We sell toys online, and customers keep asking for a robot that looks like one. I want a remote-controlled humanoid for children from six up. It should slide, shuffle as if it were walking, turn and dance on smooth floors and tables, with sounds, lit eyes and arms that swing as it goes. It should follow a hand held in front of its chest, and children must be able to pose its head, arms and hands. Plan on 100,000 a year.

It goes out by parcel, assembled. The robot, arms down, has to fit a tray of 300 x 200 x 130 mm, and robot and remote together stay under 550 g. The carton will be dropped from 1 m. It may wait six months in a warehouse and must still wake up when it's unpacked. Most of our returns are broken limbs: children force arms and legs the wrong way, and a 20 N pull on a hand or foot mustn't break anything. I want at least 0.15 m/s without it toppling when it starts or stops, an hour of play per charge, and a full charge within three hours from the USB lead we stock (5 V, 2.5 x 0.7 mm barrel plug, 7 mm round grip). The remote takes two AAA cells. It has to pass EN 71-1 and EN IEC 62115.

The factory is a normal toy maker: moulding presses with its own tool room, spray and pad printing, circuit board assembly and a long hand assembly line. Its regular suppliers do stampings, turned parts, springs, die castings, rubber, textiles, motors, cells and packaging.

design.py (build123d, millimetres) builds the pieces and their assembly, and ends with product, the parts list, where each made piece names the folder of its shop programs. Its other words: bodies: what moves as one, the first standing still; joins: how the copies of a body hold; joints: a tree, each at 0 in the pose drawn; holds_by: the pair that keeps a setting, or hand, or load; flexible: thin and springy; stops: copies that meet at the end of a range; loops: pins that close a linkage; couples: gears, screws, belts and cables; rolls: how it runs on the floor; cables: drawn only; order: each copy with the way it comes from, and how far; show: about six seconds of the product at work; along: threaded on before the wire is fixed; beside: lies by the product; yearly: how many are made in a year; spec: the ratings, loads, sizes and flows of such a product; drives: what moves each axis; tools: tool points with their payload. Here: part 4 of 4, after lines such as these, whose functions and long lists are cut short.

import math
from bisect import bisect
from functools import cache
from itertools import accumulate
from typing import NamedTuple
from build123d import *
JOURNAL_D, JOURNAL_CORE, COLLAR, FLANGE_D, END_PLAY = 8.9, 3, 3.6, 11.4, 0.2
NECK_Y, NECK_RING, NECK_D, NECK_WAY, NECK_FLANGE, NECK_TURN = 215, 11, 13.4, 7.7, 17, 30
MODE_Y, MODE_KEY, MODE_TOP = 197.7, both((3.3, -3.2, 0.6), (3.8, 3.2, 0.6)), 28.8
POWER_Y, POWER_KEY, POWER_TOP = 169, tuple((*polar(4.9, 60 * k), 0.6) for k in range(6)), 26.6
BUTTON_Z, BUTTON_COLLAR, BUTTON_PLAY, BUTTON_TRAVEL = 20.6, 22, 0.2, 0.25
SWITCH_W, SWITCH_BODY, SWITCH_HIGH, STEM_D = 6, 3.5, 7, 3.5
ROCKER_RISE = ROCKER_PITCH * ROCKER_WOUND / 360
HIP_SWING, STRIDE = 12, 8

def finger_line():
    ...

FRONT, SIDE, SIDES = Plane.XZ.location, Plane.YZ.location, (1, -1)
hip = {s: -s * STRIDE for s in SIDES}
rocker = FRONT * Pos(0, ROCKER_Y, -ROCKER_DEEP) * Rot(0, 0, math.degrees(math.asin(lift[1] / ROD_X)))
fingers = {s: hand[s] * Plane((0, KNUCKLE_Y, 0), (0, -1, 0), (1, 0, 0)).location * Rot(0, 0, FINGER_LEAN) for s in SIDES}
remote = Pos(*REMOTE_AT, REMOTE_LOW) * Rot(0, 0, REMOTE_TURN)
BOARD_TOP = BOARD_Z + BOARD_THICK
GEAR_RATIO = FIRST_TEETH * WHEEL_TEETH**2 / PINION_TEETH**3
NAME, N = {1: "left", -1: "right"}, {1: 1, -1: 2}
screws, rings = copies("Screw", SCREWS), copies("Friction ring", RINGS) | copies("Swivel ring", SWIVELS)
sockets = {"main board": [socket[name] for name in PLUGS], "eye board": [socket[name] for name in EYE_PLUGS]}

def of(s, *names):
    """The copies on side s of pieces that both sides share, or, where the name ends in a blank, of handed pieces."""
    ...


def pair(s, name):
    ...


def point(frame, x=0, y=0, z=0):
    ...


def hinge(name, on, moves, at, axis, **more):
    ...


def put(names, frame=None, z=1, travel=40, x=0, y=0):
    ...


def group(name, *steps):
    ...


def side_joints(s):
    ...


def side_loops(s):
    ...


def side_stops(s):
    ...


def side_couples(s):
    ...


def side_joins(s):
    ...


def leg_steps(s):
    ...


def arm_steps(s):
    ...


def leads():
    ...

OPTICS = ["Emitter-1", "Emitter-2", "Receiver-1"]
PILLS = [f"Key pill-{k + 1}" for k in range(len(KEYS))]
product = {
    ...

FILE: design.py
    "joins": [*([name, "Torso front-1", "glue"] for name in ("Chest plate-1", "Chest surround-1", "Sensor bezel-1")), ["Pelvis badge-1", "Pelvis front-1", "glue"], ["Visor-1", "Helmet front-1", "glue"], ["Chin vent-1", "Helmet front-1", "glue"],
              ["Speaker-1", "Helmet back-1", "glue"], ["Battery-1", "Battery pad-1", "glue"], ["Battery pad-1", "Torso back-1", "glue"], ["Battery pad-2", "Cell keeper-1", "glue"], ["Charging socket-1", "Torso back-1", "glue"],
              *([name, "Main board-1", "solder"] for name in ("Switch-1", "Switch-2", *OPTICS, *sockets["main board"])), *([name, "Eye board-1", "solder"] for name in sockets["eye board"]),
              *(["Key mat-1", name, "overmould"] for name in PILLS), *([f"{name} contact-1", "Remote bottom-1", "snap"] for name in ("Plus", "Minus", "Bridge")),
              *(["Cable sleeve-1", f"Torso {half}-1", "clamp"] for half in ("front", "back")), ["Cross shaft-1", "Pelvis back-1", "press"], ["Remote panel-1", "Remote top-1", "glue"], ["Remote emitter-1", "Remote bottom-1", "glue"], *side_joins(1), *side_joins(-1)],
    "joints": [hinge("neck", "torso", "head", [0, 0, NECK_Y + COLLAR / 2], [0, 0, 1], range=[-NECK_TURN, NECK_TURN], holds_by=["Neck ring-1", "Helmet front-1"]),
               hinge("rocker", "torso", "rocker", point(rocker, z=ROCKER_RISE / 2), [0, 1, 0]),
               *({"name": name, "type": "slide", "on": "torso", "moves": name, "at": [0, -BOARD_TOP - SWITCH_BODY, y], "axis": [0, 1, 0], "range": [0, BUTTON_TRAVEL], "holds_by": "hand"} for name, y in (("mode button", MODE_Y), ("power button", POWER_Y))),
               *side_joints(1), *side_joints(-1)],
    "stops": [*({"joint": "left hip", "at": s * HIP_SWING - hip[1], "between": ["Cross shaft-1", *of(-s, "Thigh inner ")]} for s in SIDES),
              *({"joint": "neck", "at": s * NECK_TURN, "between": ["Helmet back-1", "Torso back-1"]} for s in SIDES), *side_stops(1), *side_stops(-1)],
    "loops": side_loops(1) + side_loops(-1),
    "couples": side_couples(1) + side_couples(-1),
    # 0.5 mN m at 9000 rpm, and 1.7 mN m near stall on the 1 A that its fuse passes, through three stages of 90% each
    "drives": [{"joint": f"{NAME[s]} wheel", "by": of(s, "Motor", "Motor shaft"), "rated": 0.018, "peak": 0.06, "speed": round(9000 * 6 / GEAR_RATIO), "brake": False} for s in SIDES],
    # The hands only pose, and have no rated load
    "tools": [{"on": of(s, "Fingers")[0], "at": point(fingers[s], *finger_line()[-2]), "payload_kg": 0} for s in SIDES],
    "rolls": {"along": [0, -1, 0], "wheels": [[f"{NAME[s]} {name}", tyre_] for s in SIDES for name, tyre_ in zip(("wheel", "idler"), pair(s, "Tyre"))]},
    # Rails. VBAT: the cell, 3.7 V, through a 1.1 A resettable fuse and the cut-off transistor; it feeds the bridges and the amplifier. +3V3: a regulator on VBAT, 65 mA, for
    # controller, sound memory, emitters and lamps. VUSB: the socket, 5 V, 0.33 A into the charger. Remote: two AAA cells, 3 V, 60 mA.
    # Motors: one DRV8837 bridge of 1.8 A each, by two wires down each leg. Each has a resettable fuse that holds 0.35 A and trips at 0.75 A, under the 1 A of a stall.
    # Speaker and eyes: one lead of four wires through the neck to the eye board, where the speaker's own lead plugs in too.
    # Plugs: two poles for the cell, three for the charging socket (the middle one empty), four for the head, and another series for the motors.
    # Emitters, receiver and both buttons sit on the main board. The remote's stop key ends all motion. The power button or the
    # charging lead turns on the cut-off, a P-channel transistor between cell and VBAT. The controller holds it on, and lets go when the robot is switched
    # off or the lead is pulled out. The charger sits on the cell's side of it. Charger, protection circuit and leakage may then draw 0.01 mA together.
    # The controller reads the charger on one analogue pin: 0 V unplugged, 1.6 V charging, 2.4 V full. It blocks the motors while the lead is in, shows
    # the charge on the eyes, and ramps each motor over 0.2 s, lest the robot rock on its heels. These are jobs of the firmware, which is no part of this design.
    "cables": list(leads()),
    # The legs go on while the pelvis is open, so each motor lead is laid into the half holes at hip and waist. All leads are plugged to the main board
    # before the back goes on. The lead to the head then stands out of the neck, passes through its ring, and is plugged to the face;
    # the speaker is plugged as the nape is brought up. The wires have no steps of their own
    # Gears, axles, pins, rods, shoulder bearings and the rings of twist, wrist, fingers and neck get silicone grease as they are fitted.
    # The clutch faces and the rings of spread and elbow, which bear the weight of the arm, stay dry
    "order": [
        *leg_steps(1), *leg_steps(-1), *arm_steps(1), *arm_steps(-1),
        group("hips", put("Hip lever-1"), put("Hip pin-1", SIDE, -1), put("Hip lever-2", SIDE, -1), put("Push rod-1", SIDE, -1, 5), put("Push rod-2", SIDE, 1, 5)),
        group("pelvis face", put("Pelvis front-1"), put("Pelvis badge-1", FRONT)),
        group("lower body", put("Pelvis back-1"), put("Cross shaft-1", SIDE, 1, 70), put("Rocker-1", FRONT), put("@hips", FRONT), *(put(f"@{NAME[s]} leg", SIDE, s, 60) for s in SIDES),
              put("@pelvis face", FRONT, 1, 60), put(screws["pelvis"], FRONT, -1), *(put(screws["hip", s], SIDE, s) for s in SIDES)),
        group("main board", put("Main board-1"), put(["Switch-1", "Switch stem-1"], FRONT), put(["Switch-2", "Switch stem-2"], FRONT), put(OPTICS, FRONT), put(["Mode button-1", "Power button-1"], FRONT), put(sockets["main board"], FRONT, -1)),
        group("keeper", put("Cell keeper-1"), put("Battery pad-2", FRONT, -1)),
        group("back", put("Torso back-1"), put("Battery pad-1", FRONT), put("Battery-1", FRONT), put("Charging socket-1", FRONT), put("@keeper", FRONT), put(screws["keeper"], FRONT)),
        group("eye board", put("Eye board-1"), put(sockets["eye board"], FRONT, -1)),
        group("face", put("Helmet front-1"), put("Chin vent-1", FRONT), put("Visor-1", FRONT, -1), put("Eye mask-1", FRONT, -1), put("@eye board", FRONT, -1), put(screws["eyes"], FRONT, -1)),
        group("nape", put("Helmet back-1"), put("Speaker-1", FRONT)),
        group("keys", put(PILLS), put("Key mat-1", remote)),
        group("remote lid", put("Remote top-1"), put("Remote panel-1", remote)),
        group("remote", put("Remote bottom-1"), put(["Plus contact-1", "Minus contact-1", "Bridge contact-1"], remote, -1), put("Remote emitter-1", remote), put("Remote board-1", remote), put("@keys", remote), put("@remote lid", remote),
              put(screws["remote"], remote, -1), put(["Cell-1", "Cell-2"], remote, -1), put("Battery door-1", remote, -1), put(["Door screw-1", "Door screw-2"], remote, -1)),
        put("Torso front-1"), put("Chest plate-1", FRONT), put("Chest surround-1", FRONT), put(["Rib accent left-1", "Rib accent right-1"], FRONT), put("Sensor bezel-1", FRONT, -1),
        put("@main board", FRONT, -1), put(screws["board"], FRONT, -1),
        put("@lower body", FRONT, -1, 90), *(put(f"@{NAME[s]} arm", FRONT, -1, 90) for s in SIDES),
        put("Cable sleeve-1", FRONT, -1), put("@back", FRONT, -1), put(screws["torso"], FRONT, -1), put("Neck ring-1", FRONT, 0, y=1),
        put("@face", FRONT), put("@nape", FRONT, -1), put(screws["helmet"], FRONT, -1), put("Ear disc-1", SIDE), put("Ear disc-2", SIDE, -1), put("@remote", FRONT)],
    "beside": ["Remote bottom-1"],
    "show": [{"move": {"power button": BUTTON_TRAVEL}, "seconds": 0.2},
             {"light": True, "move": {"power button": 0, "neck": 25}, "seconds": 0.6},
             {"move": {"roll": -40, "left hip": 20, "neck": 0}, "seconds": 0.8},
             {"move": {"roll": -80, "left hip": -4}, "seconds": 0.8},
             {"move": {"roll": -120, "left hip": 20, "neck": -25}, "seconds": 0.8},
             {"move": {"left clutch": -80, "right clutch": -80, "left elbow": 45, "right elbow": 45, "left wrist": -90, "right wrist": -90, "left fingers": 22, "right fingers": 22, "neck": 0}, "seconds": 1},
             {"move": {"roll": -60, "left hip": -4, "left spread": 45, "right spread": 45, "left twist": 40, "right twist": 40, "left fingers": -18, "right fingers": -18}, "seconds": 1},
             {"move": {"roll": 0, "left hip": 0, **{f"{NAME[s]} {name}": 0 for s in SIDES for name in ("clutch", "spread", "twist", "elbow", "wrist", "fingers")}}, "seconds": 1.2}],
    "spec": {"grams": 458, "size": [None, None, 262], "volts": 3.7, "watts": 1.8, "run_hours": 1}}
